We maintain artificial-turf pitches for clubs and towns. The infill packs down, the fibres lie flat and litter collects, and our crews spend half a day on each pitch with a tractor. We need a self-driving battery robot that loosens and levels the infill, raises the fibres and picks up leaves and wrappers while the pitch is closed. One person brings it by trailer, starts it and leaves.

It works outdoors in sun, rain and abrasive rubber and sand, and must not scuff the turf when it turns. It finds its lanes by satellite. It must slow down near obstacles, notice a touch and have an emergency stop. Crews empty and clean it without tools.

We will build 60 a year for our own depots, at no more than EUR 12,000 each in parts and labour. Our workshop is an ordinary machine builder's. It machines, cuts, forms, welds and assembles, and it buys in castings, extrusions, gears, mouldings, prints, coatings and electronics.

| Need | Target or limit |
|---|---|
| Grooming | a 105 x 68 m pitch on one charge, within 5 h, at 4 km/h |
| Battery system | 25.9 V nominal, 430 W at most in any mode |
| Existing depot charger | 29.4 V, 10 A; full within 12 h |
| Working depth | adjustable, 0 to 15 mm into the infill |
| Travel between pitches | tools clear a 25 mm edge |
| Litter carried | 5 kg |
| Size (gates, trailer under a shelf) | 1,300 long, 1,100 wide, 650 mm high |
| Mass, empty | 125 kg |
| Trailer ramp | climbs 10 degrees, and holds there without power |
| Goalpost struck head-on at 4 km/h | works on afterwards |

The designer's answer:

**What a pitch in five hours asks for**

A pitch is 7,140 m². At 4 km/h (1.11 m/s) and 400 mm lanes, driving takes 4.5 h. The 170 turns, driven as loops about 2 m wide, take some 6 s each and add 0.3 h.

I allow 60 N of drag for each of three tools and 80 N for rolling, 260 N in all. That is 290 W at the ground and about 380 W at the battery. I plan with 110 kg empty and 115 kg laden. The ramp then takes 115 x 9.81 x sin 10° = 196 N, plus rolling.

**Layout: narrow tools, heavy wheels**

| Choice | Taken | Alternative | Why it loses |
|---|---|---|---|
| Tool width | about 0.4 m, between the wheels | 0.9 m | drag grows to about 470 N; the drives give 277 N |
| Steering | two driven wheels and a castor | four fixed wheels | they scrub sideways in every turn |
| Batteries | inside the drive wheels | a layer under the bin | packs 78 high lift the lid from 579 to 657 mm, over the limit |
| Litter | a run of its own, tools raised | vacuum while grooming | 380 W plus a 300 W blower breaks the 430 W limit |

From the nose back come castor, suction nozzle, two rakes, drive axis and brush. The bin stands over the rakes, with blower and controller behind it. The packs also put their weight on the tyres that pull.

**A wheel that holds its own drive**

Each wheel is a closed drum, 462 mm across and 130 wide, turning on a fixed axle. A carrier inside holds two packs, the driver board and the motor. A direct-drive motor would need 32 N m continuously. A 2.4 N m frameless motor with one 15:210 spur stage does it with far less copper and magnet, which serves the cost aim.

| Axis | Needed | Available |
|---|---|---|
| Drive wheels, together | 260 N grooming, 276 N on the ramp | 2 x 32 N m / 0.231 m = 277 N rated, 780 N peak |
| Holding brakes | 196 N | 2 x 2 N m x 14 / 0.231 m = 242 N |
| Each tool lift | about 125 N at the top | 1,500 N, self-locking |
| Blower | 85 l/s at 1.6 kPa | 300 W bought unit |

With three quarters of the weight on the drive wheels, each carries 423 N. Tripled for a shock, that bends the axle at the frame's outer plate, where it is 24 mm thick and bored 14, with 1,270 N x 83 mm. Over about 1,190 mm³ this is 89 MPa, against about 750 for 42CrMo4, quenched and tempered, which leaves room for side loads, the nut's preload and the step's notch. Two 6005 bearings carry the wheel. The axle's flats, 21 mm apart, sit in a 21.2 mm slot on the frame and take the motor's reaction.

The mass limit settles the drum's metal. Drum, ring, discs and carrier hold about 2.1 litres per wheel. Steel would add 11 kg a side and bring the robot to about 132 kg, so they are aluminium.

**Tools that follow the ground**

An actuator that pushed a rake down would dig into humps and miss hollows. Here it only limits depth. The tool hangs in slotted ears, and two 0.48 N/mm springs and its own weight press it down with about 90 N. The 50 mm stroke gives 20 below ground level and 30 above.

Four rods stand over each tool. Two diagonal ones guide it and the others carry the springs, so the tool cannot bind between four rods. The 48 tines are staggered so that both rakes together comb tracks 8.75 mm apart, over 411 mm. The brush covers 478 mm.

**Lifting litter, leaving infill**

The mouth is 357 x 15 mm inside, so 85 l/s enters at 16 m/s. The nozzle narrows in width as it deepens, which keeps 14 to 16 m/s up to the bin. Rubber lips fold over litter. The bin lifts out through the hatch.

**Meeting a goalpost**

At 100 kg, 4 km/h is 62 J. The shell and its perimeter tube float on four rubber posts: 20 mm of free travel, then 20 mm of crush on two buffers. At 2.7 kN each the buffers take about 54 J and the posts the rest.

Each buffer's 2,750 N bends and twists a 40 x 40 x 2 hanger, 116 mm below the rail and 110 mm outboard. That gives about 92 MPa of bending and 52 MPa of shear, or 130 MPa combined at the rail, against 235. At the edge of the 12.5 mm sensor hole lower down it peaks at about 3 x 74 + 37 = 259 MPa, which is too much. The front hangers hold no sensor, so they must lose this hole and vent into the outrigger.

Magnets and Hall sensors read a touch. The robot creeps at 0.25 m/s when its sonar hears anything within 1.5 m, in reverse and in turns on the spot.

**Sixty a year: few moulds, much cutting**

An injection mould for a shell over a metre long would never pay at this volume, and hand laminating costs hours on each one. Rotational moulding needs only a cheap tool.

| Pieces | Material | Process and what it asks |
|---|---|---|
| Frame, rake carriers | S235 | sawn tube and laser-cut plate, welded; rod seats then drilled and faced; powder-coated last |
| Drums, discs, carriers | aluminium 5052 | cut or rolled, turned and milled, anodised; drums welded |
| Hubs, motor housings | aluminium 6061 | turned |
| Perimeter tube | aluminium 6061 | bent soft, welded, then aged; two halves |
| Gears, pinions | C45 | hobbed, induction-hardened |
| Axles | 42CrMo4 | turned, milled |
| Rods, castor axle | stainless 303 | turned |
| Tines | stainless spring steel 301 | coiled, stress-relieved |
| Nozzle | aluminium 5052 | cut, folded, welded |
| Shell; bin | PA6; HDPE | rotationally moulded; even 4 mm wall, round corners |
| Lid | ABS | thermoformed; open underneath |
| Tyres | natural rubber | moulded |
| Brush back | HDPE | routed, drilled |
| Bezel, exhaust, lid blocks | PA12 | printed |

Motors, brakes, encoders, packs, actuators, blower, castor wheel, bearings, seals, rubber mounts and switches are bought.

**Cables and the stop loop**

A 7 mm power cable and a 5.5 mm signal cable leave each wheel through the axle's 14 mm bore and plug into the controller. Leads to the shell have slack for its float. The stop button has two contacts in two lines. Either one drops a relay in each wheel that stops the bridge and closes the brake, without the processor.

**Building and opening it**

1. Weld the frame, finish the rod seats and coat it.
2. Hang lifts and tools, then fit the castor.
3. Close each wheel on the bench, push its axle through the frame and tighten one nut.
4. Fit controller, nozzle, blower and bin.
5. Lower the shell and put its four post nuts on from below.

Daily work goes through the lid. Tines change after four clamp screws. A battery change means lifting off the shell, taking a wheel off, opening its cover, freeing the axle under its hub cap and drawing out the carrier, which is the price of the low body.

**Check against the brief**

| Target | Verdict |
|---|---|
| Pitch in 5 h | to be tested: 4.8 h on paper, if turns and drag are as assumed |
| One charge | met by estimate: 380 W x 4.8 h = 1.8 of 2.5 kWh; drag to be tested |
| 25.9 V, 430 W | voltage met; power to be tested: about 380 W grooming and 430 W vacuuming, with nothing to spare, starts draw more for a moment, and the sensors for people will add to every run, so the controller must cap the total at 430 W by holding back the wheels |
| Charge in 12 h | met: 96 Ah / 10 A = 9.6 h |
| Depth 15 mm | travel met, 19.5 mm; whether 90 N at the surface, and 14 N less at that depth, presses the tines so deep into packed infill is to be tested |
| 25 mm edge | met: tines at 30.5 mm; only the rubber lips hang lower |
| 5 kg litter | to be tested, with how much infill comes along |
| Emptying and cleaning without tools | met for bin and filter: magnetic catch on the lid, hand knobs on both; reaching nozzle, rakes and brush is to be tried |
| Satellite lanes, slowing, touch, stop, no scuffing | to be tested |
| One person loads, starts and leaves it | to be tested, and not left alone before the sensors for people are in |
| Sun, rain, rubber and sand | not shown: wheels and controller are sealed, but wear is to be tested and the motors' heat worked out |
| Size | met: 1,150 x 1,000 x 579 mm |
| 125 kg | met by estimate, just under 110 kg; to be weighed |
| Ramp | met on paper, with a loose timber wedge that must come with each robot and isn't in the model yet. At a bare foot the nose touches above about 7 degrees and the tail above about 8, so the wedge, 600 long and 1,100 wide, leads in at 5 and leaves a bend of 10 - 5 = 5 degrees onto the ramp. Its underside is cut to lie 300 on the ground and 300 on the ramp, and it is 300 x tan 5° = 26 thick where the two meet; the tyres, 880 across, keep 110 on each side. On the slope itself 276 of 277 N rated, with 780 N at peak for so short a climb; brakes 242 against 196 N |
| Head-on blow | missed on paper, by energy and by the stress in tube and hangers; to be tested with softer buffers |
| EUR 12,000 | not costed: parts and hours must be summed before release, and the sensors for people come on top; served by the small geared motor, cheap moulds, cut plate and repeated parts |

Weak spots:
- Grooming uses 94% of the rated pull, for hours, in a closed drum beside the packs. The heat there in full sun must be worked out before release.
- Rakes overlap by only 11 mm between lanes, so a steering error leaves strips that only the brush touches. It must be measured, and the rakes widened if it is larger, as narrower lanes have only 0.2 h to spare.
- Vacuuming a whole pitch would take about 5.6 h and 2.4 of the 2.5 kWh, so it needs a charge of its own. The sensors for people take their share of the 430 W and so slow this run, and whether one charge lasts is to be tested. Does the buyer accept a second visit, or a recharge on site of 1.8 kWh / 25.9 V / 10 A = 7 h, for the litter?
- At 110 kg the blow is 68 J, and laden 71 J, more than the 62 J that the buffers' 20 mm of crush is sized for.
- Taken as a straight beam, the perimeter tube would see 2,750 N x 382 mm / 3,200 mm³ = 328 MPa, above its 276. Its curve relieves this by an amount still to be measured. But its halves meet at the nose's middle, where the bending peaks and the weld falls short of 276, so they must be joined at the sides instead. Softer buffers that crush 30 mm must replace these: after the posts' 8 J, each has to take half of the laden blow's other 63 J at no more than 2.3 kN, where the tube reaches 276 MPa, so rubber that stiffens much toward the end won't do. A goalpost met off the middle loads one buffer most, and this case is still to be calculated. The shell's extra 10 mm of travel brings the tube up against the front outriggers' ends, so these must be shortened, and the room elsewhere and the posts' 50 mm of shear checked.
- The bumper protects the robot. It is no stopping distance for a person at full speed, so the pitch stays closed. Someone may still walk on, so sensors rated for protecting people outdoors must watch the whole width of its path, in the loops too, and stop the wheels before contact; their range and their share of the EUR 12,000 have to be worked out. The model that follows has none of the changes asked for here yet, and it can't be released without these sensors and the softer buffers.

design.py (build123d, millimetres) builds the pieces and their assembly, and ends with product, the parts list, where each made piece names the folder of its shop programs. Its other words: bodies: what moves as one, the first standing still; joins: how the copies of a body hold; joints: a tree, each at 0 in the pose drawn; stops: copies that meet at the end of a range; couples: gears, screws, belts and cables; rolls: how it runs on the floor; springs: their two ends; cables: drawn only; order: each copy with the way it comes from, and how far; show: about six seconds of the product at work; along: threaded on before the wire is fixed; digs: goes into the ground; yearly: how many are made in a year; spec: the ratings, loads, sizes and flows of such a product; drives: what moves each axis; tools: tool points with their payload. Part 1 of 4:

FILE: design.py
import functools
import math
from bisect import bisect

from build123d import *


# ---- Skin. The nose points to -y; the drive axis lies over y = 0.
NOSE, TAIL, HALF_WIDTH = -855, 295, 500
RIM_Z, BELT_Z, SHELL_WALL = 40, 98, 4
CHIN_HALF, CHIN_JUT = 180, 18
NOSE_ARC, CHEEK_ARC, TAIL_R = (2000, 7), (225, 71), 100  # radius and turn in plan
# y, shoulder's height, wall's lean at the shoulder, roll-under at the rim, shoulder's rounding
SHELL_ROWS = [(-837, 300, 54, 24, 50), (-770, 314, 36, 22, 50), (-640, 362, 20, 13, 55), (-400, 430, 18, 12, 52),
              (-150, 464, 20, 12, 46), (30, 468, 20, 12, 42), (200, 450, 26, 14, 48), (295, 434, 36, 24, 52)]
# Ribs of the shell: station on the belt, station on the lid's rim
RIBS = [(0, 0), (0.3, 0.29), (0.58, 0.57), (0.72, 0.74), (0.83, 0.87), (1, 1), (1.15, 1.15), (1.33, 1.33), (1.52, 1.52),
        (1.71, 1.71), (1.9, 1.9), (2.1, 2.06), (2.35, 2.3), (2.68, 2.65), (3.02, 3.05), (3.35, 3.7), (3.65, 4.12), (3.88, 4.28),
        (4.1, 4.42), (4.37, 4.54), (4.63, 4.65), (4.9, 4.76), (5.1, 4.86), (5.32, 5.08), (5.65, 5.5), (6, 6)]
LID_FRONT, LID_SLOPE = (0, -672, 377), 11
LID_LENGTH, LID_HALF, LID_HEIGHT, LID_WALL, LID_GAP = 680, 330, 118, 3.2, 8
LID_NOSE_ARC, LID_CHEEK_ARC, LID_TAIL_R = (2000, 4.6), (140, 75), 70
LID_ROWS = [(0, 68, 0.12), (170, 86, 0.05), (400, 90, 0.035), (680, 58, 0.04)]  # y, height of the side, its lean
LID_STATIONS = (0, 0.4, 0.8, 1.05, 1.28, 1.5, 1.72, 1.95, 2.15, 2.45, 2.8, 3.3, 4.0, 4.35, 4.65, 4.95, 5.2, 5.6, 6)
LID_SCREW_X, LID_SCREW_Z = 25, 25
NOTCH_R, NOTCH_Z = 44, 56
SCOOP_R, SCOOP_DEEP, SCOOP_TILT = 44, 10, 33

# ---- Stations of castor and tools, and the shop's clearance holes
SWIVEL_Y, NOZZLE_Y, RAKE_YS, BRUSH_Y = -575, -366, (-250, -105), 55
CLEAR = {3: 3.4, 4: 4.5, 5: 5.5, 6: 6.6, 8: 9}
RIVET_HOLE, PIN_HOLE, CLINCH_HOLE = 4.9, 6.2, 8.7
FOAM, FOAM_GAP = 8, 5.5  # square sealing strip, and the gap that it closes

# ---- Frame of welded square tube
TUBE, TUBE_WALL, TUBE_R, PLUG_T = 40, 2, 4, 5
FRAME_Z = 178  # underside of rails and cross tubes
FRAME_TOP = FRAME_Z + TUBE
RAIL_X, RAIL_FRONT, RAIL_BACK = 272, -450, 80
RAIL_LENGTH, CROSS_LENGTH, BEAM_LENGTH = RAIL_BACK - RAIL_FRONT, 2 * RAIL_X - TUBE, 2 * RAIL_X + TUBE
BEAM_Y = RAIL_FRONT + TUBE / 2
BOOM_X, BOOM_LENGTH, BOOM_Z = 70, 240, FRAME_TOP + TUBE
CABLE_X, CABLE_HOLE, GROMMET_BORE = 96, 25, 21  # a plug passes the grommet beside the other lead
PLATE_T = 6
AXLE_PLATE = (56, 47, 35)  # width; reach below and above the axle
SADDLE, SADDLE_PLAY = (45, 40), 0.2
BIN_GUIDE, BIN_GUIDE_X, BIN_GUIDE_Y = (30, 25, 45, 5), 180, -300  # width, height to the ramp, height, thickness
BIN_SIDE_PLAY, BIN_FRONT_PLAY = 5, 0.8  # room for the moulding's scatter and growth; the intake seal pushes the bin forward
EYE, EYE_X, EYE_Y = (50, 35, 25), 285, -75  # lifting eye: width, height of its hole, the hole
OUTRIGGER_Z, OUTRIGGER_LENGTH, OUTRIGGER_END, OUTRIGGER_ACCESS = 42, 174, 415, 14
HANGER_LENGTH = FRAME_Z - OUTRIGGER_Z - TUBE
BUMP_SENSOR_Z, BUMP_SENSOR_OUT, SENSOR_HOLE = 108, 10, 12.5
# Struck from ahead, the shell floats back by FLOAT and then crushes two buffers by CRUSH: with the posts they take 62 J, but 4 km/h brings 68 J at 110 kg and 71 J laden.
# The robot creeps at 0.25 m/s when it reverses or turns on the spot, and when its sonar hears anything within 1.5 m.
FLOAT, CRUSH, FLOAT_AHEAD, FLOAT_SIDE = 20, 20, 13, 7
CRASH_BUFFER, CRASH_X, ANVIL, SIDE_STOP = (40, 60), 382, (56, 48, 8), (40, 45)
POST_FOOT = (44, 35, 20)  # width; reach before and behind the post

# ---- Drive wheel; z runs outboard from its inner face, y up
WHEEL_R, WHEEL_WIDTH, WHEEL_X = 231, 130, 310
TREAD_GROOVES, TREAD_GROOVE = 36, (7, 14, 58)  # on each side; depth, width, length
DRUM_R, DISC_R, DISC_T = 215, 214, 3
RING_R, RING_T, RING_TAP_DEPTH = 197, 14, 8.5
O_RING, O_RING_GROOVE = (400, 2), (2.7, 1.5)  # bore and cord; the groove's width and depth
RING_Z, DISC_Z = DISC_T, WHEEL_WIDTH - DISC_T
COVER_BOLTS, HUB_BOLTS, CARRIER_BOLTS = (414, 12), (78, 6), (56, 6)  # pitch circle, count
COVER_DOWELS, DOWEL, DOWEL_SLIP = (414, 2, 15), (4, 10), 4.1  # they centre the cover, and with it the inner bearing
BREATHER_R, BREATHER_D = 75, 25
HUB_D, HUB_FLANGE, HUB_SEAT = 60, 7, 46.98
# Turned sections: diameter, z and, where there is one, the corner's chamfer
HUB = [(42, -17, 0.5), (HUB_D - 0.03, -17, 0.8), (HUB_D - 0.03, -HUB_FLANGE), (96, -HUB_FLANGE, 0.5), (96, 0, 0.5), (HUB_D - 0.03, 0),
       (HUB_D - 0.03, 12, 0.8), (HUB_SEAT, 12, 0.8), (HUB_SEAT, -9), (42, -9)]  # N7 seat for a 6005 bearing and its seal
AXLE_D, AXLE_END, AXLE_TIP, AXLE_BORE, AXLE_BORE_END = 24.99, -96, 134, 14, 50
AXLE_THREAD, AXLE_PITCH, AXLE_THREAD_END, AXLE_FLATS, AXLE_FLATS_END = 24, 1.5, -60, 21, -12
AXLE_SLOT, AXLE_KEY, AXLE_KEY_Z = (18, AXLE_BORE_END), (8, 7, 32, 4), 86  # DIN 6885: width, height, length, seat's depth
AXLE_CABLES = {"link": (7, -3.1), "signal": (5.5, 3.6)}  # diameter, place in the bore; 2 x 1.5 mm2 and 8 x 0.25 mm2
CARRIER_HUB_Z, OUTER_BEARING_Z = 66, 118
AXLE = [(AXLE_BORE, AXLE_END, 0.5), (AXLE_THREAD, AXLE_END, 1.2), (AXLE_THREAD, -18), (AXLE_D, -17), (AXLE_D, 12), (32, 12, 0.5),
        (32, CARRIER_HUB_Z, 0.5), (AXLE_D, CARRIER_HUB_Z), (AXLE_D, WHEEL_WIDTH), (23.9, WHEEL_WIDTH), (23.9, WHEEL_WIDTH + 1.3),
        (AXLE_D, WHEEL_WIDTH + 1.3), (AXLE_D, AXLE_TIP, 0.8), (0, AXLE_TIP), (0, AXLE_BORE_END + 2.5), (AXLE_BORE, AXLE_BORE_END)]
SLEEVE_LENGTH = 12
SLEEVE = [(25, 0, 0.3), (30, 0, 0.8), (30, SLEEVE_LENGTH, 0.3), (25, SLEEVE_LENGTH, 0.5)]
CARRIER_R, CARRIER_Z, CARRIER_T, PILOT = 194, 100, 5, 40
CARRIER_TOP, KEYWAY_TO = CARRIER_Z + CARRIER_T, 15.8
CARRIER_HUB = [(25, CARRIER_HUB_Z, 0.5), (44, CARRIER_HUB_Z, 0.5), (44, 90), (70, 90, 0.5), (70, CARRIER_Z, 0.5), (PILOT - 0.03, CARRIER_Z),
               (PILOT - 0.03, CARRIER_TOP, 0.5), (35, CARRIER_TOP), (35, OUTER_BEARING_Z, 0.3), (25, OUTER_BEARING_Z, 0.3)]
PACK, PACK_X, PACK_Y, PACK_SCREWS = (130, 185, 78), 101, -2.5, (100, 150)
DRIVER, DRIVER_Y, DRIVER_LIFT, BOARD_T = (260, 75), -137.5, 10, 1.6
DRIVER_SCREWS = [(side * x, y) for x, y in ((69, -31.5), (69, 31.5), (122, 10)) for side in (-1, 1)]
DRIVER_CORNER = (55, 37)  # cut off at both outer corners, where the board nears the drum
DRIVER_FUSE, FUSE_PEG = (-80, 10), 2.4
DRIVER_PLUGS = {"pack 1": (62, 8), "pack 2": (-62, 8), "sense 1": (111, 26), "sense 2": (-111, 26), "brake": (54, 29), "phases": (26, 8),
                "link": (11, 29), "signal": (-8, 29), "hall": (-28, 29), "encoder": (-47, 29)}

# ---- Motor and its spur stage, in the wheel's z
MODULE, PINION_TEETH, GEAR_TEETH, BACKLASH = 1.25, 15, 210, 0.08  # the teeth are greased for life
SHIFT = 0.3  # of the profile: outward on the pinion, inward on the gear
MOTOR_Y, RATIO = MODULE * (PINION_TEETH + GEAR_TEETH) / 2, GEAR_TEETH / PINION_TEETH
GEAR_T, GEAR_WINDOWS = 10, (6, 86, 58)  # windows: count, radius of their centres, diameter
PINION_Z, PINION_WIDTH, PINION_BORE, PINION_KEYWAY_TO = 108, 13.5, 8, 5
MOTOR_D, MOTOR_Z, MOTOR_BOLTS, MOTOR_TAP_DEPTH = 104, 55, (95, 4, 45), 10
STATOR_D, STATOR_Z, STATOR_STACK, LEAD_Z, LEAD_HOLE, LEAD_ANGLES = 85, 65.5, 23, 61.5, 7, (255, 285)
FRONT_BEARING_Z, SHIELD_FLOOR_Z, SHIELD_Z = 95, 51, 49
WAVE_WASHER, WAVE_HEIGHT, WAVES = (27.6, 23, 0.3), 1.4, 3  # for a 6001 bearing, at its working height
REAR_BEARING_Z = SHIELD_FLOOR_Z + WAVE_HEIGHT  # its outer ring slides in the shield, and the washer preloads both bearings
STATOR_SEAT, JOURNAL = STATOR_D + 0.05, 12.01  # with the glue line; m5 for a 6001 bearing
MOTOR_HOUSING = [(STATOR_SEAT, MOTOR_Z, 0.5), (MOTOR_D, MOTOR_Z, 0.5), (MOTOR_D, CARRIER_Z, 0.5), (PILOT - 0.03, CARRIER_Z), (PILOT - 0.03, CARRIER_TOP, 0.5),
                 (24, CARRIER_TOP), (24, FRONT_BEARING_Z + 8), (28, FRONT_BEARING_Z + 8), (28, FRONT_BEARING_Z, 0.5), (82, FRONT_BEARING_Z),
                 (82, STATOR_Z + STATOR_STACK), (STATOR_SEAT, STATOR_Z + STATOR_STACK)]
MOTOR_SHIELD = [(24, SHIELD_Z), (MOTOR_D, SHIELD_Z, 0.5), (MOTOR_D, MOTOR_Z, 0.3), (STATOR_SEAT - 0.04, MOTOR_Z), (STATOR_SEAT - 0.04, 57, 0.4), (36, 57),
                (36, REAR_BEARING_Z + 8, 0.3), (28, REAR_BEARING_Z + 8, 0.5), (28, SHIELD_FLOOR_Z), (24, SHIELD_FLOOR_Z)]
ROTOR_Z, CLIP_Z, SHAFT_D, PINION_SEAT = STATOR_Z - 2, PINION_Z + PINION_WIDTH, 9.98, PINION_BORE - 0.02
CLIP_GROOVE = (7.6, 0.9)  # DIN 471
ROTOR_SHAFT = [(0, 6), (7.98, 6, 0.4), (7.98, 16), (SHAFT_D, 16, 0.4), (SHAFT_D, 50), (JOURNAL, 50, 0.4), (JOURNAL, REAR_BEARING_Z + 8), (16, REAR_BEARING_Z + 8), (16, 62),
               (55, 62, 0.3), (55, ROTOR_Z), (50.96, ROTOR_Z), (50.96, ROTOR_Z + 27, 0.5), (16, ROTOR_Z + 27), (16, FRONT_BEARING_Z), (JOURNAL, FRONT_BEARING_Z),
               (JOURNAL, PINION_Z, 0.3), (PINION_SEAT, PINION_Z), (PINION_SEAT, CLIP_Z), (CLIP_GROOVE[0], CLIP_Z), (CLIP_GROOVE[0], CLIP_Z + CLIP_GROOVE[1]),
               (PINION_SEAT, CLIP_Z + CLIP_GROOVE[1]), (PINION_SEAT, CLIP_Z + 3, 0.4), (0, CLIP_Z + 3)]
SHAFT_KEY, SHAFT_KEY_Z, PINION_KEY, PINION_KEY_Z = (3, 3, 10, 1.8), 42, (2, 2, 12, 1.2), 115
BRAKE_D, BRAKE_LENGTH, BRAKE_BOLTS, BRAKE_KEYWAY_TO = 76, 32, (66, 3, 90), 6.4
ENCODER_PLATE_T, ENCODER_EARS = 2, 21

# ---- Castor
FRONT_R, TRAIL, FORK_GAP, CHEEK_T, CROWN_T, CROWN_Z = 110, 60, 76, 5, 8, 231
CROWN_FRONT, CROWN_BACK, SWIVEL_BOLTS, SWIVEL_FLANGE = -35, 75, (76, 4, 45), 8
SWIVEL_RISE, SWIVEL_HEIGHT, SWIVEL_SEAT = BOOM_Z - CROWN_Z, 47, 41.98  # N7 seats for two 6004 bearings
KINGPIN_CLIP = SWIVEL_RISE + SWIVEL_HEIGHT
KINGPIN = [(0, 0), (16, 0, 1), (16, CROWN_T), (27, CROWN_T), (27, SWIVEL_RISE, 0.3), (19.99, SWIVEL_RISE), (19.99, KINGPIN_CLIP), (19, KINGPIN_CLIP),
           (19, KINGPIN_CLIP + 1.3), (19.99, KINGPIN_CLIP + 1.3), (19.99, KINGPIN_CLIP + 4, 0.8), (0, KINGPIN_CLIP + 4)]
SWIVEL_HOUSING = [(SWIVEL_SEAT, 0, 0.5), (94, 0, 0.5), (94, SWIVEL_FLANGE, 0.5), (54, SWIVEL_FLANGE), (54, SWIVEL_HEIGHT, 0.5), (SWIVEL_SEAT, SWIVEL_HEIGHT, 0.5),
                  (SWIVEL_SEAT, SWIVEL_HEIGHT - 12), (37, SWIVEL_HEIGHT - 12), (37, 12), (SWIVEL_SEAT, 12)]
SPACER_LENGTH = SWIVEL_HEIGHT - 24
SWIVEL_SPACER = [(20.2, 0, 0.8), (26, 0, 0.3), (26, SPACER_LENGTH, 0.3), (20.2, SPACER_LENGTH, 0.8)]
CASTOR_AXLE, CASTOR_TAP_DEPTH = [(0, 0), (19.96, 0, 0.8), (19.96, FORK_GAP, 0.8), (0, FORK_GAP)], 16

# ---- Rakes, brush and their lifts
# A lift only sets how low its tool may go. The tool hangs from it by slotted ears, and its weight and two springs press it down with 90 N.
STROKE, REACH, DIG, TOOL_FLOAT = 50, 20, 10, 25  # the tools work DIG deep in the infill, and reach REACH for hollows and wear
OVERTRAVEL = 2  # the rods' washers stand so far past the lift's end switch
ROD_X, BRUSH_ROD_X, ROD_Y, ROD_D, ROD_TAP_DEPTH = 235, 215, 42, 15.7, 16
ROD_THREAD, ROD_STUD, ROD_HOLE, ROD_COLLAR = 12, 24, 12.5, (24, 3)  # collar: across flats, height
ROD_PLATE, SPOT_FACE = (36, 120, 8), (30, 0.5)
BUSH_BORE, BUSH_D, BUSH_FLANGE, CATCH_WASHER = 16, 18, 2.5, (24, 8.4, 2)
SPRING_WIRE, SPRING_D, SPRING_COILS, SPRING_FREE, SPRING_POCKET = 1.6, 22, 14, 140, (23, 21)  # 0.48 N/mm
TOOL_LENGTH, TOOL_TOP, GUIDE_PLATE = 500, 123, (30, 116)
RAKE_TUBE = (50, 30)
RAKE_Z = TOOL_TOP - PLATE_T - RAKE_TUBE[1]
TINES, TINE_PITCH, TINE_WIRE, TINE_Y, TINE_TIP_Z = 12, 35, 3, 45, 0.5  # in each row
COIL_R, COIL_TURNS, COIL_PITCH, HOOK_Y, HOOK_R, HOOK_LENGTH = 10, 4.25, 3.5, 7, 6, 7
CLAMP_BAR, CLAMP_XS = (440, 44, 5), (-180, -80, 50, 180)
BRUSH_BACK, BRUSH_PAD = (490, 105, 25), (60, 124)
TUFT_D, TUFT_SPREAD, TUFT_SEAT, TUFT_LENGTH, TUFT_PITCH, TUFT_ROW, TUFT_SPLAY = 10.06, 22, 17, 97, 24, 18, 6.5
TUFT_ROWS, TUFT_HOLE, BRUSH_GUIDE, BRUSH_GROWTH, ACCESS_HOLE = range(-2, 3), 10, 25.1, 4, 11
LIFT_X, LIFT_Y, LIFT_CLOSED, FORK_HALF = -24, 42, 155, 10.2
EAR_T, EAR_WIDTH, EAR_LEG, EAR_HOLE, EAR_SLOT, PIN_PLAY = 3, 24, 28, 18, 15, 0.3
PIN_Z, PIN_D, PIN_WASHER = TOOL_TOP + EAR_SLOT + TOOL_FLOAT, 6, (12, 6.4, 1.6)
HANG_Z, GALLOWS_T, LIFT_GLAND = PIN_Z + LIFT_CLOSED + STROKE - REACH, 5, 8

# ---- Nozzle, bin, blower and exhaust
# 85 l/s at 1.6 kPa: 15 m/s under the lips, and 14 to 16 m/s all the way up the nozzle, whose section stays nearly the same
MOUTH, MOUTH_Z, RISER = (360, 18), 40, (160, 36)  # over the walls
LIP, LIP_ZS, LIP_SLOT, LIP_STRIP = (360, 66, 4), (10, 2), (38, 56), (340, 16)  # the front and back lips' heights are set in their slots
LIP_STUDS, LIP_STUD = [(80 * k, MOUTH_Z + 12) for k in range(-2, 3)], (4, 15)
NOZZLE_WALL, NOZZLE_FLANGE_T, BRACKET_T, NOZZLE_BOLT_X = 1.5, 3, 3, 36
BIN, BIN_Y, BIN_WALL, BIN_DRAFT, BIN_EDGE = (550, 355, 260), -227.5, 4, 1, 10
BIN_TOP, INLET_Z, INLET, NOZZLE_SEAL = FRAME_TOP + BIN[2], 350, (156, 34), (166, 38)
BIN_NOTCH, BIN_DOME, DOME_TOP = (266, -332), (140, 190), 365  # width and back; width and length
BIN_OPENING, BIN_COVER, KNOB_X, RIVET_NUT_HOLE, RIVET_NUT_HEAD = (440, 270), (520, 320, 5), 242, 9, 1.5
BLOWER_Y, BLOWER_Z, BLOWER_SCREWS, OUTLET_D, INTAKE_D, INLET_BORE, GUARD_PITCH = 37, 420, (92, 40), 70, 96, 72, 11
SCROLL_R, SCROLL_AT, BLOWER_MOTOR = 100, (10, 28), (72, 60)
SCREEN, SCREEN_T, SCREEN_SCREW_X, SCREEN_HUB, SCREEN_SPOKE = (140, 96), 3, 60, 18, 5
FILTER_D, FILTER_CORE, FILTER_ROD, FILTER_CAP = 96, 68, 140, 5
STAND, STAND_T = (124, 34, 235), 2.5
SPOUT_X, SPOUT_DROP, SPOUT_Z, SPOUT_SCREWS, INTAKE_Z = -96, 92, -36, 84, -72  # in the blower's axes
EXHAUST_X, EXHAUST_BEND, FLARE_Y, FLARE_D, CUFF, BELLOWS = -150, 50, 100, 114, 10, 50
VENT_D, VENT_PITCH = 20, 23

# ---- Controller
BOX_AT, BOX, BOX_T, COLUMNS = (154, 127), (160, 170, 56), 2, (64, 80)
SHELF_T, BUFFER, MAIN_BOARD, BOARD_LIFT, LID_LIFT, MAST, SEALING_WASHER = 3, 15, (140, 150), 15, 40, 100, (9, 4.3, 0.8)
PORT_Z, SOCKET_HOLE, SOCKET_TAIL, M12_HOLE, PLUG_IN, PLUG_OUT = 41, 16.2, 9, 12.2, 31, 62
# Ports: the wall's outward direction, and the place along that wall. The antenna's is a gland; the others are M12 sockets.
# The shell's two leads plug into the front wall, under the hatch's edge.
PORTS = {"right signal": ((0, -1), -60), "right link": ((0, -1), -36), "left signal": ((0, -1), -12), "left link": ((0, -1), 12),
         "loom": ((0, -1), 36), "charge": ((0, -1), 60), "blower": ((-1, 0), -36), "brush": ((-1, 0), -12), "rake 1": ((-1, 0), 12),
         "rake 2": ((-1, 0), 36), "right bump": ((-1, 0), 60), "left bump": ((1, 0), -36), "antenna": ((1, 0), 0)}
SOCKETS = {"Power": ("right link", "left link", "blower", "charge"), "Loom": ("right signal", "left signal", "loom"),
           "Signal": ("rake 1", "rake 2", "brush", "right bump", "left bump")}

# ---- Perimeter tube, and what the shell and the lid carry
BUMPER, BUMPER_WALL, BUMPER_R, BUMPER_FRONT, BUMPER_BACK, BUMPER_PLAY = (25, 50), 3, 4, -790, 252, 3
POST_D, POST_HEIGHT, POST_TAB_T, BUMP_MAGNET_Y = 25, 40, 5, 104
FRONT_POST, REAR_POST = (CRASH_X, BEAM_Y + TUBE / 2 + POST_FOOT[1]), (RAIL_X - (TUBE + POST_FOOT[0]) / 2, 185)
RIVET_TAB_T, RIVET_OUT, RIVET_SLOT, RIVET_STATIONS = 3, 11, (12, 8), (0.45, 0.97, 5.3, 5.8)  # the slots take up what tube and shell stray
BEZEL_DEPTH, BEZEL_WALL, BEZEL_RIVET_X, SONAR_D, SONAR_Z = 36, 2.5, 26, 25, 66
HATCH_INSET, HATCH_FRONT, FLANGE_T, FLANGE_WIDTH, BEAD, LID_FOAM = 20, 62, 3, 24, 2.5, 7
HINGE_X, HINGE_Y, HINGE_HOLES, HINGE_RISE, LID_OPEN = 170, 716, 36, 8, 115
HINGE_TAB, HINGE_BLOCK, BLOCK_SCREW_X, BLOCK_SCREW_Z = 120, (70, 40, 36), 22, 22
FLANGE_SCREW_X, FLANGE_SCREW_YS = 11, (22, 652)  # into the catch block and the hinge blocks
LID_STOP_X, LID_STOP_Y, LID_STOP_HEIGHT = 120, 742, 50
CATCH_Y, CATCH_MAGNET_X, STRIKE_T, STRIKE_RIVET_X, LID_SWITCH_X, MAGNET = 45, 13, 3, 34, 54, (15, 4)
DECK_HOLES = {"stop": (0, 22.5), "key": (-70, 22.5), "charge": (70, 20)}  # x, diameter

UP, DOWN = (Align.CENTER, Align.CENTER, Align.MIN), (Align.CENTER, Align.CENTER, Align.MAX)
FLIP = Rot(180, 0, 0)


def sin(degrees):
    return math.sin(math.radians(degrees))


def cos(degrees):
    return math.cos(math.radians(degrees))


LID_PLANE = Plane(origin=LID_FRONT, x_dir=(1, 0, 0), z_dir=(0, -sin(LID_SLOPE), cos(LID_SLOPE)))


def blend(rows, at):
    """The row at that first value, on smooth curves through the given rows."""
    k = min(max(bisect([r[0] for r in rows], at) - 1, 0), len(rows) - 2)
    near = lambda i: (rows[max(i - 1, 0)], rows[min(i + 1, len(rows) - 1)])
    slope = lambda i, c: (near(i)[1][c] - near(i)[0][c]) / (near(i)[1][0] - near(i)[0][0])
    h = rows[k + 1][0] - rows[k][0]
    t = (at - rows[k][0]) / h
    return [(1 + 2 * t) * (1 - t) ** 2 * rows[k][c] + t * (1 - t) ** 2 * h * slope(k, c) + t * t * (3 - 2 * t) * rows[k + 1][c] + t * t * (t - 1) * h * slope(k + 1, c) for c in range(1, len(rows[0]))]


def plan(front, back, half, nose, cheek, tail_r):
    """One side of a D-shaped outline: its front, and (length, turn) of nose, cheek, flank, side, corner and tail."""
    heading = nose[1] + cheek[1]
    flank_r = (half - nose[0] * sin(nose[1]) - cheek[0] * (sin(heading) - sin(nose[1]))) / (1 - sin(heading))
    bow = nose[0] * (1 - cos(nose[1])) + cheek[0] * (cos(nose[1]) - cos(heading)) + flank_r * cos(heading)
    arc = lambda r, turn: (r * math.radians(turn), turn)
    return front, [arc(*nose), arc(*cheek), arc(flank_r, 90 - heading), (back - front - bow - tail_r, 0), arc(tail_r, 90), (half - tail_r, 0)]


def walk(outline, station):
    """The point of an outline at a station (number of the stretch + share of it), and the way inward there."""
    point, heading = Vector(0, outline[0]), 0
    for k, (length, turn) in enumerate(outline[1]):
        share = min(max(station - k, 0), 1)
        chord = 2 * length / math.radians(turn) * sin(turn * share / 2) if turn else length * share
        point += Vector(cos(heading + turn * share / 2), sin(heading + turn * share / 2)) * chord
        heading += turn * share
    return point, Vector(-sin(heading), cos(heading))


def outline_face(outline, inset=0.0):
    """The whole outline as a face of arcs and straights, drawn in by inset."""
    def spot(station, side):
        point, inward = walk(outline, station)
        return side * (point.X + inward.X * inset), point.Y + inward.Y * inset
    with BuildSketch() as sketch:
        with BuildLine():
            ThreePointArc(spot(1, -1), spot(0, 1), spot(1, 1))
            Line(spot(5, -1), spot(5, 1))
            for side in (1, -1):
                Line(spot(3, side), spot(4, side))
                for k in (1, 2, 4):
                    ThreePointArc(spot(k, side), spot(k + 0.5, side), spot(k + 1, side))
        make_face()
    return sketch.face()


BELT_PLAN = plan(NOSE + CHIN_JUT, TAIL, HALF_WIDTH, NOSE_ARC, CHEEK_ARC, TAIL_R)
LID_PLAN = plan(0, LID_LENGTH, LID_HALF, LID_NOSE_ARC, LID_CHEEK_ARC, LID_TAIL_R)
SEAT_PLAN = plan(0, LID_LENGTH + 75, LID_HALF, LID_NOSE_ARC, LID_CHEEK_ARC, LID_TAIL_R)
BUMPER_PLAN = plan(BUMPER_FRONT, BUMPER_BACK, 482, (2000, 7), (213, 72), 90)  # outer face of the perimeter tube


def bezier(points, t):
    while len(points) > 1:
        points = [a + (b - a) * t for a, b in zip(points, points[1:])]
    return points[0]


def both_sides(half):
    return half + [Vector(-p.X, p.Y, p.Z) for p in half[-2:0:-1]]


def shell_rib(station, lid_station):
    """The shell's profile at one place: rim, belt, the shoulder's start, corner and end, and the lid's seat."""
    foot, inward = walk(BELT_PLAN, station)
    high, lean, tuck, rounding = blend(SHELL_ROWS, foot.Y)
    edge, lid_inward = walk(SEAT_PLAN, lid_station)
    seat = LID_PLANE.from_local_coords(edge - lid_inward * 3)
    corner, rim = foot + inward * lean + Vector(0, 0, high), foot + inward * tuck + Vector(0, 0, RIM_Z)
    foot += Vector(0, -CHIN_JUT * (station < 1 and foot.X < CHIN_HALF), BELT_Z)
    down, up = foot - corner, seat - corner
    return rim, foot, corner + down.normalized() * rounding, corner, corner + up.normalized() * min(rounding, up.length / 2), seat


def shell_bands(steps=4):
    """Rings of control points for the roll-under, the wall, the shoulder and the deck."""
    ribs = [shell_rib(*stations) for stations in RIBS]
    roll = [[bezier([rim, Vector(foot.X, foot.Y, RIM_Z + 4) * 0.8 + rim * 0.2, Vector(foot.X, foot.Y, RIM_Z + 24), foot], k / steps) for rim, foot, *_ in ribs] for k in range(steps + 1)]
    wall = [[rib[k] for rib in ribs] for k in (1, 2)]
    shoulder = [[bezier(list(rib[2:5]), k / steps) for rib in ribs] for k in range(steps + 1)]
    deck = [[rib[k] for rib in ribs] for k in (4, 5)]
    return [[both_sides(row) for row in band] for band in (roll, wall, shoulder, deck)]


def lid_bands():
    crown = Vector(0, LID_LENGTH * 0.46, LID_HEIGHT)

    def point(station, t):
        edge = walk(LID_PLAN, station)[0]
        out = Vector(edge.X, edge.Y - crown.Y)
        side, lean = blend(LID_ROWS, edge.Y)
        return bezier([edge, edge - out * lean + Vector(0, 0, side), edge - out * 0.12 + Vector(0, 0, side * 1.12), crown + out * 0.55, crown], t)
    rows = [[point(s, k / 10) for s in LID_STATIONS] for k in range(10)]
    return [[both_sides(row) for row in (*rows, [Vector(*tuple(point(s, 0.97))[:2], LID_HEIGHT - 0.1) for s in LID_STATIONS])]]


def inside(bands, wall, bottom, top, bottom_wall):
    """The same rings, moved in by the wall. bottom and top: the outward normals of the flat ends."""
    def normal(band, i, j):
        row, n = band[i], len(band[i])
        way = lambda *p: sum(((b - a).normalized() for a, b in zip(p, p[1:])), Vector())
        return way(row[j - 1], row[j], row[(j + 1) % n]).cross(way(*(r[j] for r in band[max(i - 1, 0):i + 2]))).normalized()

    def moved(k, i, j):
        a = b = normal(bands[k], i, j)
        deep = wall
        if i == 0:
            b, deep = (normal(bands[k - 1], len(bands[k - 1]) - 1, j), wall) if k else (bottom, bottom_wall)
        elif i == len(bands[k]) - 1:
            b = normal(bands[k + 1], 0, j) if k + 1 < len(bands) else top
        if deep == wall:
            return bands[k][i][j] - (a + b) * (wall / (1 + a.dot(b)))
        return bands[k][i][j] - b * deep - (a - b * a.dot(b)) * ((wall - deep * a.dot(b)) / (1 - a.dot(b) ** 2))
    return [[[moved(k, i, j) for j in range(len(row))] for i, row in enumerate(band)] for k, band in enumerate(bands)]


def skin(bands, ruled=False):
    """A solid lofted through bands of closed rings, with flat ends. Each ring is a cubic spline, in stretches of five or six spans."""
    def wire(ring):
        spans = 6 if len(ring) % 5 else 5
        fours = zip(ring, ring[1:] + ring[:1], ring[2:] + ring[:2], ring[3:] + ring[:3])
        poles = 2 * [pole for a, b, c, d in fours for pole in ((a + b * 4 + c) / 6, (b * 2 + c) / 3, (b + c * 2) / 3)]
        knots = [0, *sorted(3 * list(range(spans + 1))), spans]
        return Wire([Edge.make_bspline(poles[3 * k:3 * (k + spans) + 1], knots, 3) for k in range(0, len(ring), spans)])
    rings = [[wire(row) for row in band] for band in bands]
    sides = [face for band in rings for face in Shell.make_loft(band, ruled).faces()]
    return Solid(Shell([*sides, Face(rings[0][0]), Face(rings[-1][-1])]))


def shell_lanes(steps):
    """The shell's bands with that many lanes on the curved ones, and four on the straight ones."""
    return [band if len(band) > 2 else [[bezier(ends, k / 4) for ends in zip(*band)] for k in range(5)] for band in shell_bands(steps)]


def scoop(grow=0.0):
    """The finger scoop under the lid's front edge."""
    with BuildPart() as dish:
        with Locations(Location(LID_FRONT, (SCOOP_TILT, 0, 0)) * Pos(0, -6, -SCOOP_DEEP - grow)):
            Cone(SCOOP_R + grow / 2, SCOOP_R + grow / 2 + 30, 40, align=(Align.CENTER, Align.CENTER, Align.MIN))
        fillet(dish.edges().filter_by(GeomType.CIRCLE).sort_by(SortBy.RADIUS)[0], 6 + grow)
    return dish.part


@functools.cache
def shell_body():
    return skin(shell_bands()) - scoop()


@functools.cache
def shell_room():
    return skin(inside(shell_lanes(8), SHELL_WALL, Vector(0, 0, -1), LID_PLANE.z_dir, SHELL_WALL), ruled=True) - scoop(SHELL_WALL)


@functools.cache
def lid_body():
    return skin(lid_bands())


def lid_inside():
    return inside(lid_bands(), LID_WALL, Vector(0, 0, -1), Vector(0, 0, 1), -1)


@functools.cache
def lid_room():
    return skin(lid_inside())


# ---- Places and sections that several pieces share

def stand(point, up, x=None):
    """A place at that point whose z points up that way."""
    return Location(Plane(origin=point, x_dir=x, z_dir=up))


def circle_of(diameter, count, start=0):
    return [(diameter / 2 * cos(start + 360 * k / count), diameter / 2 * sin(start + 360 * k / count)) for k in range(count)]


def corners_of(width, length, x=0, y=0):
    return [(x + i * width / 2, y + j * length / 2) for i in (-1, 1) for j in (-1, 1)]


def chamfered(section):
    """The corners (radius, z) of a turned section, with its chamfers cut."""
    points, cut = [Vector(row[0] / 2, row[1]) for row in section], []
    for k, (point, row) in enumerate(zip(points, section)):
        ends = (points[k - 1], points[(k + 1) % len(points)])
        cut += [point + (end - point).normalized() * row[2] for end in ends] if len(row) > 2 else [point]
    return [(point.X, point.Y) for point in cut]


def lathe_section(section):
    with BuildSketch(Plane.XZ) as sketch:
        with BuildLine():
            Polyline(chamfered(section), close=True)
        make_face()
    return sketch.sketch


def turned(section):
    with BuildPart() as piece:
        revolve(lathe_section(section), Axis.Z)
    return piece.part


def holes(diameter, points):
    """Round faces at those points, to be cut from a sketch as holes."""
    return [Pos(*point) * Face(Wire.make_circle(diameter / 2)) for point in points]


def ring(outer, inner, thickness, bolts=(), bolt_hole=0):
    """A flat ring with a circle of holes."""
    with BuildPart() as piece:
        with BuildSketch():
            Circle(outer / 2)
            add(holes(inner, [(0, 0)]) + holes(bolt_hole, bolts), mode=Mode.SUBTRACT)
        extrude(amount=thickness)
    return piece.part


def plate(width, length, thickness, radius, *bores, centre=(0, 0)):
    """A flat plate with round corners; each of bores is a diameter and its places."""
    with BuildPart() as piece:
        with BuildSketch():
            with Locations(centre):
                RectangleRounded(width, length, radius)
            for diameter, points in bores:
                add(holes(diameter, points), mode=Mode.SUBTRACT)
        extrude(amount=thickness)
    return piece.part


def tube_section(width, height, wall=TUBE_WALL, radius=TUBE_R):
    with BuildSketch() as sketch:
        RectangleRounded(width, height, radius)
        RectangleRounded(width - 2 * wall, height - 2 * wall, radius - wall, mode=Mode.SUBTRACT)
    return sketch.sketch


def tube(length, size=(TUBE, TUBE), bore=0, places=(), access=0):
    """Rectangular tube along x, with holes through both walls. With access, a screw's head passes the upper wall."""
    with BuildPart() as piece:
        extrude(Plane.YZ * tube_section(*size), length / 2, both=True)
        for place in places:
            with Locations(place):
                Cylinder(bore / 2, 2 * TUBE, mode=Mode.SUBTRACT)
                if access:
                    Cylinder(access / 2, TUBE, align=UP, mode=Mode.SUBTRACT)
    return piece.part


def angle_section(foot, upright, thickness):
    """An L of sheet with its heel at the origin, bent at a radius of one thickness."""
    with BuildSketch() as sketch:
        Polygon((0, 0), (foot, 0), (foot, thickness), (thickness, thickness), (thickness, upright), (0, upright), align=None)
        fillet(sketch.vertices().sort_by_distance((thickness, thickness))[0], thickness)
        fillet(sketch.vertices().sort_by_distance((0, 0))[0], 2 * thickness)
    return sketch.sketch


def channel_section(width, height, thickness):
    with BuildSketch() as sketch:
        add(Pos(-width / 2, 0) * angle_section(width / 2, height, thickness))
        mirror(about=Plane.YZ)
    return sketch.sketch


def folded_tray(width, length, height, thickness):
    """A sheet with four sides folded up, and relieved corners."""
    with BuildPart() as tray:
        for turn, across, along in ((0, width, length), (90, length, width)):
            extrude(Rot(0, 0, turn) * (Plane.XZ * channel_section(across, height, thickness)), along / 2 - 2 * thickness - 1, both=True)
            with Locations(*[Rot(0, 0, turn) * Pos(side * (across - thickness) / 2, 0, height) for side in (-1, 1)]):
                Box(thickness, along - 2 * thickness - 0.6, height - 3 * thickness, align=DOWN)
    return tray.part


def key_seat(key, shaft, z):
    """Where a parallel key sits in a shaft along z; it faces +x."""
    return stand((round(shaft) / 2 - key[3], 0, z), (1, 0, 0), (0, 0, 1))


def gear_face(teeth, shift):
    """An involute spur wheel, 20 degrees, with a tooth on +x."""
    pitch = MODULE * teeth / 2
    base, tip, root = pitch * cos(20), pitch + (1 + shift) * MODULE, pitch - (1.25 - shift) * MODULE
    start, tooth = max(root, base), (math.pi / 2 + 2 * shift * sin(20) / cos(20)) * MODULE - BACKLASH
    involute = lambda r: math.tan(math.acos(min(base / r, 1))) - math.acos(min(base / r, 1))
    half = lambda r: math.degrees(tooth / (2 * pitch) + involute(pitch) - involute(r))
    edges = []
    for k in range(teeth):
        at = lambda r, side, turn=360 * k / teeth: Vector(cos(turn + side * half(r)), sin(turn + side * half(r))) * r
        for side in (-1, 1):
            edges.append(Edge.make_three_point_arc(at(start, side), at((start + tip) / 2, side), at(tip, side)))
            if start > root:
                edges.append(Edge.make_line(at(root, side), at(start, side)))
        edges += [Edge.make_line(at(tip, -1), at(tip, 1)), Edge.make_line(at(root, 1), at(root, -1, 360 * (k + 1) / teeth))]
    return Face(Wire(edges))


def rear_panel(low, high, share):
    """A place on the flat middle of the shell's tail, between two points of its profile; z points outward."""
    a, b = (shell_rib(6, 6)[k] for k in (low, high))
    return stand(a + (b - a) * share, (b - a).cross(Vector(1, 0, 0)), (1, 0, 0))


def on_bumper(station, side, out, z):
    """A place beside the perimeter tube's outer face; its y points inward."""
    point, inward = walk(BUMPER_PLAN, station)
    point -= inward * out
    return stand((side * point.X, point.Y, z), (0, 0, 1), (inward.Y, -side * inward.X, 0))


def lid_screw(x, z, end):
    """A place on the lid's front (end = -1) or back (1); z points outward."""
    hits = lid_body().find_intersection_points(Axis((x, -50, z), (0, 1, 0)))
    return stand(*max(hits, key=lambda hit: end * hit[0].Y))


LAND = LID_PLANE.location
LID = LAND * Pos(0, 0, LID_GAP)
DECK, BACK_WALL = rear_panel(4, 5, 0.45), rear_panel(1, 2, 0.78)
LID_SCREWS = [lid_screw(side * LID_SCREW_X, LID_SCREW_Z, -1) for side in (-1, 1)]
BLOCK_SCREWS = [lid_screw(side * BLOCK_SCREW_X, BLOCK_SCREW_Z, 1) for side in (-1, 1)]  # about the middle of a hinge block
HINGE_BLOCKS = [Pos(side * HINGE_X, 0) for side in (-1, 1)]
REAR_LID_SCREWS = [block * screw for block in HINGE_BLOCKS for screw in BLOCK_SCREWS]
CATCH_FEET, BLOCK_FEET = [[(side * FLANGE_SCREW_X, y) for side in (-1, 1)] for y in FLANGE_SCREW_YS]
FLANGE_SCREWS = CATCH_FEET + [(side * HINGE_X + x, y) for side in (-1, 1) for x, y in BLOCK_FEET]
VENT = BACK_WALL * Pos(EXHAUST_X, 0)
VENT_HOLES = [(0, 0), *circle_of(2 * VENT_PITCH, 6), *circle_of(4 * VENT_PITCH * cos(30), 6, 30), *circle_of(4 * VENT_PITCH, 6)]
SHELL_RIVETS = [on_bumper(station, side, RIVET_OUT, RIM_Z - RIVET_TAB_T) for side in (-1, 1) for station in RIVET_STATIONS]
BEZEL_RIVET_Y = BUMPER_FRONT + BUMPER[0] / 2
FIXED_LEAF_HOLES = [(x + dx * HINGE_HOLES / 2, HINGE_Y + HINGE_HOLES / 2) for x in (-HINGE_X, HINGE_X) for dx in (-1, 1)]
MOVING_LEAF_HOLES = [(x, y - HINGE_HOLES) for x, y in FIXED_LEAF_HOLES]
STRIKE_HOLES = [(side * STRIKE_RIVET_X, CATCH_Y) for side in (-1, 1)]
LID_STOPS = [(side * LID_STOP_X, LID_STOP_Y) for side in (-1, 1)]
# Drilled holes of the shell: a place on its outside with z pointing outward, and the diameter
SHELL_HOLES = [*[(place * Pos(0, 0, RIVET_TAB_T) * FLIP, RIVET_HOLE) for place in SHELL_RIVETS],
               *[(LAND * Pos(*point), CLEAR[6]) for point in FIXED_LEAF_HOLES + LID_STOPS],
               *[(LAND * Pos(*point), RIVET_HOLE) for point in STRIKE_HOLES], (LAND * Pos(LID_SWITCH_X, CATCH_Y), 8.2),
               *[(DECK * Pos(x, 0), diameter) for x, diameter in DECK_HOLES.values()],
               *[(VENT * Pos(*point), VENT_D) for point in VENT_HOLES]]


# ---- Shell and lid

def hatch_face():
    """As seen from above, about the front of the lid's seat."""
    with BuildSketch() as hatch:
        add(outline_face(plan(0, LID_LENGTH * cos(LID_SLOPE), LID_HALF, LID_NOSE_ARC, LID_CHEEK_ARC, LID_TAIL_R), HATCH_INSET))
        with Locations((0, HATCH_FRONT)):
            Rectangle(2 * LID_HALF, LID_LENGTH, align=(Align.CENTER, Align.MIN), mode=Mode.INTERSECT)
        fillet(hatch.vertices().group_by(Axis.Y)[0], 60)
    return hatch.face()


def arch(radius, foot):
    """The round-topped opening in the chin, seen from the front."""
    with BuildSketch() as sketch:
        with BuildLine():
            Polyline((-radius, NOTCH_Z), (-radius, foot), (radius, foot), (radius, NOTCH_Z))
            ThreePointArc((radius, NOTCH_Z), (0, NOTCH_Z + radius), (-radius, NOTCH_Z))
        make_face()
    return sketch.sketch


def make_shell():
    with BuildPart() as shell:
        add(shell_body())
        add(shell_room(), mode=Mode.SUBTRACT)
        add([place * Solid.make_cylinder(d / 2, SHELL_WALL + 4, Plane.XY.offset(-SHELL_WALL - 2)) for place, d in SHELL_HOLES], mode=Mode.SUBTRACT)
        extrude(outline_face(BUMPER_PLAN, -BUMPER_PLAY), RIM_Z + 15, dir=(0, 0, 1), mode=Mode.SUBTRACT)
        extrude(Pos(*LID_FRONT) * hatch_face(), 150, dir=(0, 0, 1), mode=Mode.SUBTRACT)
        extrude(Plane.XZ.offset(-BUMPER_FRONT - 2) * arch(NOTCH_R, 0), 80, dir=(0, -1, 0), mode=Mode.SUBTRACT)
    return shell.part


@functools.cache
def lid_wall():
    return lid_body() - lid_room()


def make_lid():
    with BuildPart() as lid:
        add(lid_wall())
        split(bisect_by=Plane.XY.offset(BEAD))
        with Locations(*LID_SCREWS, *REAR_LID_SCREWS):
            Cylinder(CLEAR[5] / 2, 4 * LID_WALL, mode=Mode.SUBTRACT)
    return lid.part


def make_lid_bead():
    """Elastic sealant between dome and flange, thick enough for the dome's growth in the sun. The three blocks carry the load."""
    with BuildPart() as bead:
        add(lid_wall())
        split(bisect_by=Plane.XY.offset(BEAD - 0.1), keep=Keep.BOTTOM)  # room for the dome's trimmed edge
    return bead.part


def make_lid_flange():
    with BuildPart() as flange:
        with BuildSketch():
            add(outline_face(LID_PLAN))
            with Locations((-HINGE_X, HINGE_Y - HINGE_RISE), (HINGE_X, HINGE_Y - HINGE_RISE)):
                RectangleRounded(HINGE_TAB, 44, 4, align=(Align.CENTER, Align.MAX))
            add(outline_face(LID_PLAN, FLANGE_WIDTH), mode=Mode.SUBTRACT)
            with Locations((-HINGE_X, FLANGE_SCREW_YS[1]), (HINGE_X, FLANGE_SCREW_YS[1])):
                RectangleRounded(HINGE_TAB, 24, 4)
            with Locations((0, FLANGE_SCREW_YS[0])):
                RectangleRounded(2 * LID_SCREW_X + 20, 16, 4)
            add(holes(CLINCH_HOLE, MOVING_LEAF_HOLES) + holes(CLEAR[5], FLANGE_SCREWS), mode=Mode.SUBTRACT)  # for M6 clinch nuts and M5 screws
        extrude(amount=FLANGE_T, dir=(0, 0, 1))
    return flange.part


CATCH_MAGNETS = [(-CATCH_MAGNET_X, CATCH_Y, STRIKE_T - LID_GAP), (CATCH_MAGNET_X, CATCH_Y, STRIKE_T - LID_GAP), (LID_SWITCH_X, CATCH_Y, 0)]


def make_catch_block():
    with BuildPart() as block:
        with Locations((0, 29)):
            Box(2 * LID_SWITCH_X + 24, 58, 7, align=UP)
        with Locations((0, 20)):
            Box(2 * LID_SCREW_X + 20, 40, 36, align=UP)
        add(lid_room(), mode=Mode.INTERSECT)
        with Locations((0, CATCH_Y)):
            Box(4 * CATCH_MAGNET_X, 24, LID_GAP - STRIKE_T, align=DOWN)
        with Locations(*CATCH_MAGNETS):
            Cylinder(MAGNET[0] / 2 + 0.1, MAGNET[1], align=UP, mode=Mode.SUBTRACT)
        with Locations(*LID_SCREWS, *[Pos(*point) * FLIP for point in CATCH_FEET]):
            Cylinder(3, 14, align=DOWN, mode=Mode.SUBTRACT)  # for M5 heat-set inserts
    return block.part


def make_hinge_block():
    """It is screwed to the dome and to the flange, and leads a hinge's torque from one to the other."""
    length, depth, height = HINGE_BLOCK
    end = HINGE_X + length / 2
    profile = Pos(-end, 0) * section(lid_room(), Plane.YZ.offset(end)).face()
    with BuildPart() as block:
        extrude(profile, length / 2, dir=(1, 0, 0), both=True)
        with Locations((0, LID_LENGTH - depth / 2)):
            Box(length, depth, height, align=UP, mode=Mode.INTERSECT)
        with Locations(*BLOCK_SCREWS, *[Pos(*point) * FLIP for point in BLOCK_FEET]):
            Cylinder(3, 14, align=DOWN, mode=Mode.SUBTRACT)  # for M5 heat-set inserts
    return block.part


def make_strike():
    return plate(2 * STRIKE_RIVET_X + 16, 22, STRIKE_T, 4, (RIVET_HOLE, [(x, 0) for x, y in STRIKE_HOLES]))


def make_hinge_spacer():
    return plate(60, 28, LID_GAP, 3, (CLEAR[6], [(-HINGE_HOLES / 2, 0), (HINGE_HOLES / 2, 0)]))


def make_bumper_half():
    """Half of the perimeter tube, about its own middle height; the other half is the same, turned over."""
    spot = lambda station: on_bumper(station, 1, -BUMPER[0] / 2, 0).position
    with BuildPart() as half:
        with BuildLine() as path:
            for k, (length, turn) in enumerate(BUMPER_PLAN[1]):
                ThreePointArc(spot(k), spot(k + 0.5), spot(k + 1)) if turn else Line(spot(k), spot(k + 1))
        sweep(Plane(spot(0), x_dir=(0, 1, 0), z_dir=(1, 0, 0)) * tube_section(*BUMPER, BUMPER_WALL, BUMPER_R), path.wire())
        with Locations((BEZEL_RIVET_X, BEZEL_RIVET_Y)):
            Cylinder(RIVET_HOLE / 2, 2 * BUMPER[1], mode=Mode.SUBTRACT)  # the upper hole vents the tube
    return half.part


def make_rivet_tab():
    with BuildPart() as tab:
        with BuildSketch():
            with Locations((0, 11)):
                RectangleRounded(40, 46, 4)
            SlotOverall(*RIVET_SLOT, rotation=90, mode=Mode.SUBTRACT)
        extrude(amount=RIVET_TAB_T)
    return tab.part


def flank_x(y):
    """The inner face of the perimeter tube, ahead of the drive axis."""
    length, turn = BUMPER_PLAN[1][2]
    radius, end = length / math.radians(turn), walk(BUMPER_PLAN, 3)[0]
    return end.X - radius + math.sqrt((radius - BUMPER[0]) ** 2 - (y - end.Y) ** 2)


ANVIL_Y = BEAM_Y - TUBE / 2 - CRASH_BUFFER[1] - FLOAT


def post_tab(post, corners):
    """A tab of that outline on top of the perimeter tube, about its post."""
    with BuildPart() as tab:
        with BuildSketch() as outline:
            Polygon(*[(x - post[0], y - post[1]) for x, y in corners], align=None)
            fillet(outline.vertices(), 6)
            Circle(CLEAR[8] / 2, mode=Mode.SUBTRACT)
        extrude(amount=POST_TAB_T)
    return tab.part


def make_front_post_tab():
    """It reaches forward over the anvil, and braces it."""
    front, back, inner = ANVIL_Y - 20, FRONT_POST[1] + 20, CRASH_X - 30
    return post_tab(FRONT_POST, [(inner, front), (flank_x(front) + 18, front), (flank_x(back) + 18, back), (inner, back)])


def make_rear_post_tab():
    """Its outer edge meets the side stop, and its finger carries the bump sensor's magnet."""
    inner, finger, outer = REAR_POST[0] - 14, RAIL_X - 14, RAIL_X + TUBE / 2 - FLOAT_SIDE
    tip, front, back = BUMP_MAGNET_Y - 9, REAR_POST[1] - 17, BUMPER_BACK - 5
    return post_tab(REAR_POST, [(inner, front), (finger, front), (finger, tip), (outer, tip), (outer, back), (inner, back)])


def make_anvil():
    """Welded to tube and tab; it meets the crash buffer."""
    return plate(*ANVIL, 2)


def make_sensor_bezel():
    radius, foot, back = NOTCH_R - 1, RIM_Z - RIVET_TAB_T, BUMPER_FRONT - 0.3
    with BuildPart() as bezel:
        extrude(Plane.XZ.offset(-back) * arch(radius, foot), BEZEL_DEPTH, dir=(0, -1, 0))
        fillet(bezel.faces().sort_by(Axis.Y)[0].edges(), 2)
        extrude(Plane.XZ.offset(-back) * arch(radius - BEZEL_WALL, RIM_Z), BEZEL_DEPTH - BEZEL_WALL, dir=(0, -1, 0), mode=Mode.SUBTRACT)
        with Locations((0, back + 11, foot)):
            Box(2 * BEZEL_RIVET_X + 20, 24, RIVET_TAB_T, align=UP)  # tongue under the perimeter tube
        with Locations((-BEZEL_RIVET_X, BEZEL_RIVET_Y, RIM_Z), (BEZEL_RIVET_X, BEZEL_RIVET_Y, RIM_Z)):
            Cylinder(2.5, 10, mode=Mode.SUBTRACT)
        with Locations(stand((0, back - BEZEL_DEPTH, SONAR_Z), (0, 1, 0))):
            Cylinder(SONAR_D / 2 + 0.1, 10, mode=Mode.SUBTRACT)
        with Locations((0, back, NOTCH_Z + radius)):
            Box(10, 20, 20, mode=Mode.SUBTRACT)  # way for the sensor's cable
    return bezel.part


# ---- Frame

def make_side_rail():
    return tube(RAIL_LENGTH)


def make_cross_tube():
    return tube(CROSS_LENGTH, bore=CABLE_HOLE, places=[stand((CABLE_X, 0, 0), (0, 1, 0))])  # cable way and vent


def make_front_beam():
    return tube(BEAM_LENGTH, bore=CLEAR[6], places=[Pos(side * NOZZLE_BOLT_X, 0) for side in (-1, 1)], access=ACCESS_HOLE)


def make_boom():
    return tube(BOOM_LENGTH)


def make_castor_plate():
    return plate(2 * BOOM_X + TUBE + 12, 110, CROWN_T, 10, (34, [(0, 0)]), (CLEAR[8], circle_of(*SWIVEL_BOLTS)))

def axle_plate(bore):
    width, below, above = AXLE_PLATE
    return plate(width, above + below, PLATE_T, 4, (bore + 0.3, [(0, 0)]), centre=(0, (above - below) / 2))


def make_axle_plate():
    return axle_plate(25)


def make_nut_plate():
    return axle_plate(AXLE_THREAD)


SADDLE_FOOT, SADDLE_SLOT = FRAME_TOP - WHEEL_R, (AXLE_FLATS + SADDLE_PLAY, AXLE_THREAD / 2 + 0.5)  # slot: width, reach above the axle


def make_axle_saddle():
    """It fills the gap that the axle's nut clamps, and its slot takes the motor's reaction from the axle's flats."""
    with BuildPart() as saddle:
        with BuildSketch():
            with Locations((0, SADDLE_FOOT)):
                Rectangle(*SADDLE, align=(Align.CENTER, Align.MIN))
                Rectangle(SADDLE_SLOT[0], SADDLE_SLOT[1] - SADDLE_FOOT, align=(Align.CENTER, Align.MIN), mode=Mode.SUBTRACT)
        extrude(amount=TUBE)
    return saddle.part


def make_bin_guide():
    """Its edge x = 0 stands beside the bin, and its ramp leads the bin in."""
    width, straight, height, thickness = BIN_GUIDE
    with BuildPart() as guide:
        with BuildSketch() as outline:
            Polygon((0, 0), (width, 0), (width, height), (width / 2, height), (0, straight), align=None)
            fillet(outline.vertices().filter_by_position(Axis.Y, straight, height), 4)
        extrude(amount=thickness)
    return guide.part


def make_rod_plate():
    """Drilled and spot-faced after welding, so that the rods stand parallel."""
    with BuildPart() as piece:
        add(plate(*ROD_PLATE, 6, (ROD_HOLE, [(0, -ROD_Y), (0, ROD_Y)])))
        with Locations((0, -ROD_Y), (0, ROD_Y)):
            Cylinder(SPOT_FACE[0] / 2, SPOT_FACE[1], align=UP, mode=Mode.SUBTRACT)
    return piece.part


def make_gallows():
    pin, neck = HANG_Z - FRAME_TOP, LIFT_Y - 24
    with BuildPart() as gallows:
        with BuildSketch() as outline:
            Polygon((-13, 0), (neck, 0), (neck, pin - 12), (LIFT_Y + 12, pin - 12), (LIFT_Y + 12, pin + 12), (-13, pin + 12), align=None)
            fillet(outline.vertices().sort_by_distance((-13, pin + 12))[0], 28)
            fillet(outline.vertices().group_by(Axis.X)[-1], 10)
            fillet(outline.vertices().sort_by_distance((neck, pin - 12))[0], 5)
            add(holes(PIN_HOLE, [(LIFT_Y, pin)]), mode=Mode.SUBTRACT)
        extrude(amount=GALLOWS_T)
    return gallows.part


HANGER_SENSOR, OUTRIGGER_BOLT = BUMP_SENSOR_Z - FRAME_Z + HANGER_LENGTH / 2, CRASH_X - OUTRIGGER_END + OUTRIGGER_LENGTH / 2  # from the tubes' middles


def make_hanger():
    return tube(HANGER_LENGTH, bore=SENSOR_HOLE, places=[Pos(HANGER_SENSOR, 0)])  # for an M12 sensor; it also vents the tube


def make_outrigger():
    """Its end plug is a stop for the perimeter tube: sideways at the front, forward at the rear."""
    return tube(OUTRIGGER_LENGTH, bore=CLEAR[8], places=[Pos(OUTRIGGER_BOLT, 0)], access=OUTRIGGER_ACCESS)  # for the crash buffer's screw, or as a drain


def make_post_foot():
    width, before, behind = POST_FOOT
    return plate(width, before + behind, PLATE_T, 4, (CLEAR[8], [(0, 0)]), centre=(0, (behind - before) / 2))


def make_side_stop():
    return plate(*SIDE_STOP, PLATE_T, 4)


def make_lifting_eye():
    width, height, hole = EYE
    with BuildPart() as eye:
        with BuildSketch():
            Circle(width / 2)
            Rectangle(width, height, align=(Align.CENTER, Align.MAX))
            Circle(hole / 2, mode=Mode.SUBTRACT)
        extrude(amount=PLATE_T)
    return eye.part


def make_blower_stand():
    """The web lies in xy, with the blower's axis at the origin and +y downward."""
    width, flange, height = STAND
    foot = BLOWER_Z - FRAME_TOP
    with BuildPart() as channel:
        extrude(Plane.XZ.offset(-foot) * channel_section(width, flange, STAND_T), height, dir=(0, -1, 0))
        with BuildSketch():
            with Locations((0, -40)):
                SlotCenterToCenter(80, BLOWER_MOTOR[0] + 4, rotation=90)  # the motor drops in from above
            with Locations((0, foot - 70)):
                RectangleRounded(76, 90, 15)
            add(holes(CLEAR[5], corners_of(*BLOWER_SCREWS)))
        extrude(amount=STAND_T, mode=Mode.SUBTRACT)
    return channel.part


def make_shelf():
    return plate(COLUMNS[0] + 26, COLUMNS[1] + 58, SHELF_T, 6, (CLEAR[4], corners_of(*COLUMNS)), centre=(0, -16))


# ---- Drive wheel

def make_tyre():
    depth, width, length = TREAD_GROOVE
    with BuildPart() as tyre:
        with BuildSketch(Plane.XZ) as section:
            with Locations((DRUM_R, 0)):
                Rectangle(WHEEL_R - DRUM_R, WHEEL_WIDTH, align=(Align.MIN, Align.MIN))
            fillet(section.vertices().group_by(Axis.X)[-1], 6)
        revolve(axis=Axis.Z)
        for z, start in ((0, 0), (WHEEL_WIDTH - length, 180 / TREAD_GROOVES)):
            with BuildSketch(Plane.XY.offset(z)):
                with PolarLocations(WHEEL_R, TREAD_GROOVES, start + 90 / TREAD_GROOVES):
                    RectangleRounded(2 * depth, width, 3)
            extrude(amount=length, mode=Mode.SUBTRACT)
    return tyre.part


def make_drum():
    return ring(2 * DRUM_R, 2 * (DRUM_R - DISC_T), DISC_Z - RING_Z)


def make_drum_ring():
    """Its face, groove and dowel holes are cut after welding, in one set-up with the disc's bore."""
    width, depth = O_RING_GROOVE
    with BuildPart() as piece:
        add(ring(2 * (DRUM_R - DISC_T) - 0.2, 2 * RING_R, RING_T))
        add(ring(sum(O_RING) + width, sum(O_RING) - width, depth), mode=Mode.SUBTRACT)
        with Locations(*circle_of(*COVER_BOLTS)):
            Cylinder(2.5, RING_TAP_DEPTH, align=UP, mode=Mode.SUBTRACT)  # tapped M5, blind and outside the O-ring
        with Locations(*circle_of(*COVER_DOWELS)):
            Cylinder(DOWEL[0] / 2, DOWEL[1] - DISC_T, align=UP, mode=Mode.SUBTRACT)
    return piece.part


def make_wheel_disc():
    return ring(2 * DISC_R, HUB_D, DISC_T, circle_of(*HUB_BOLTS), CLEAR[6])
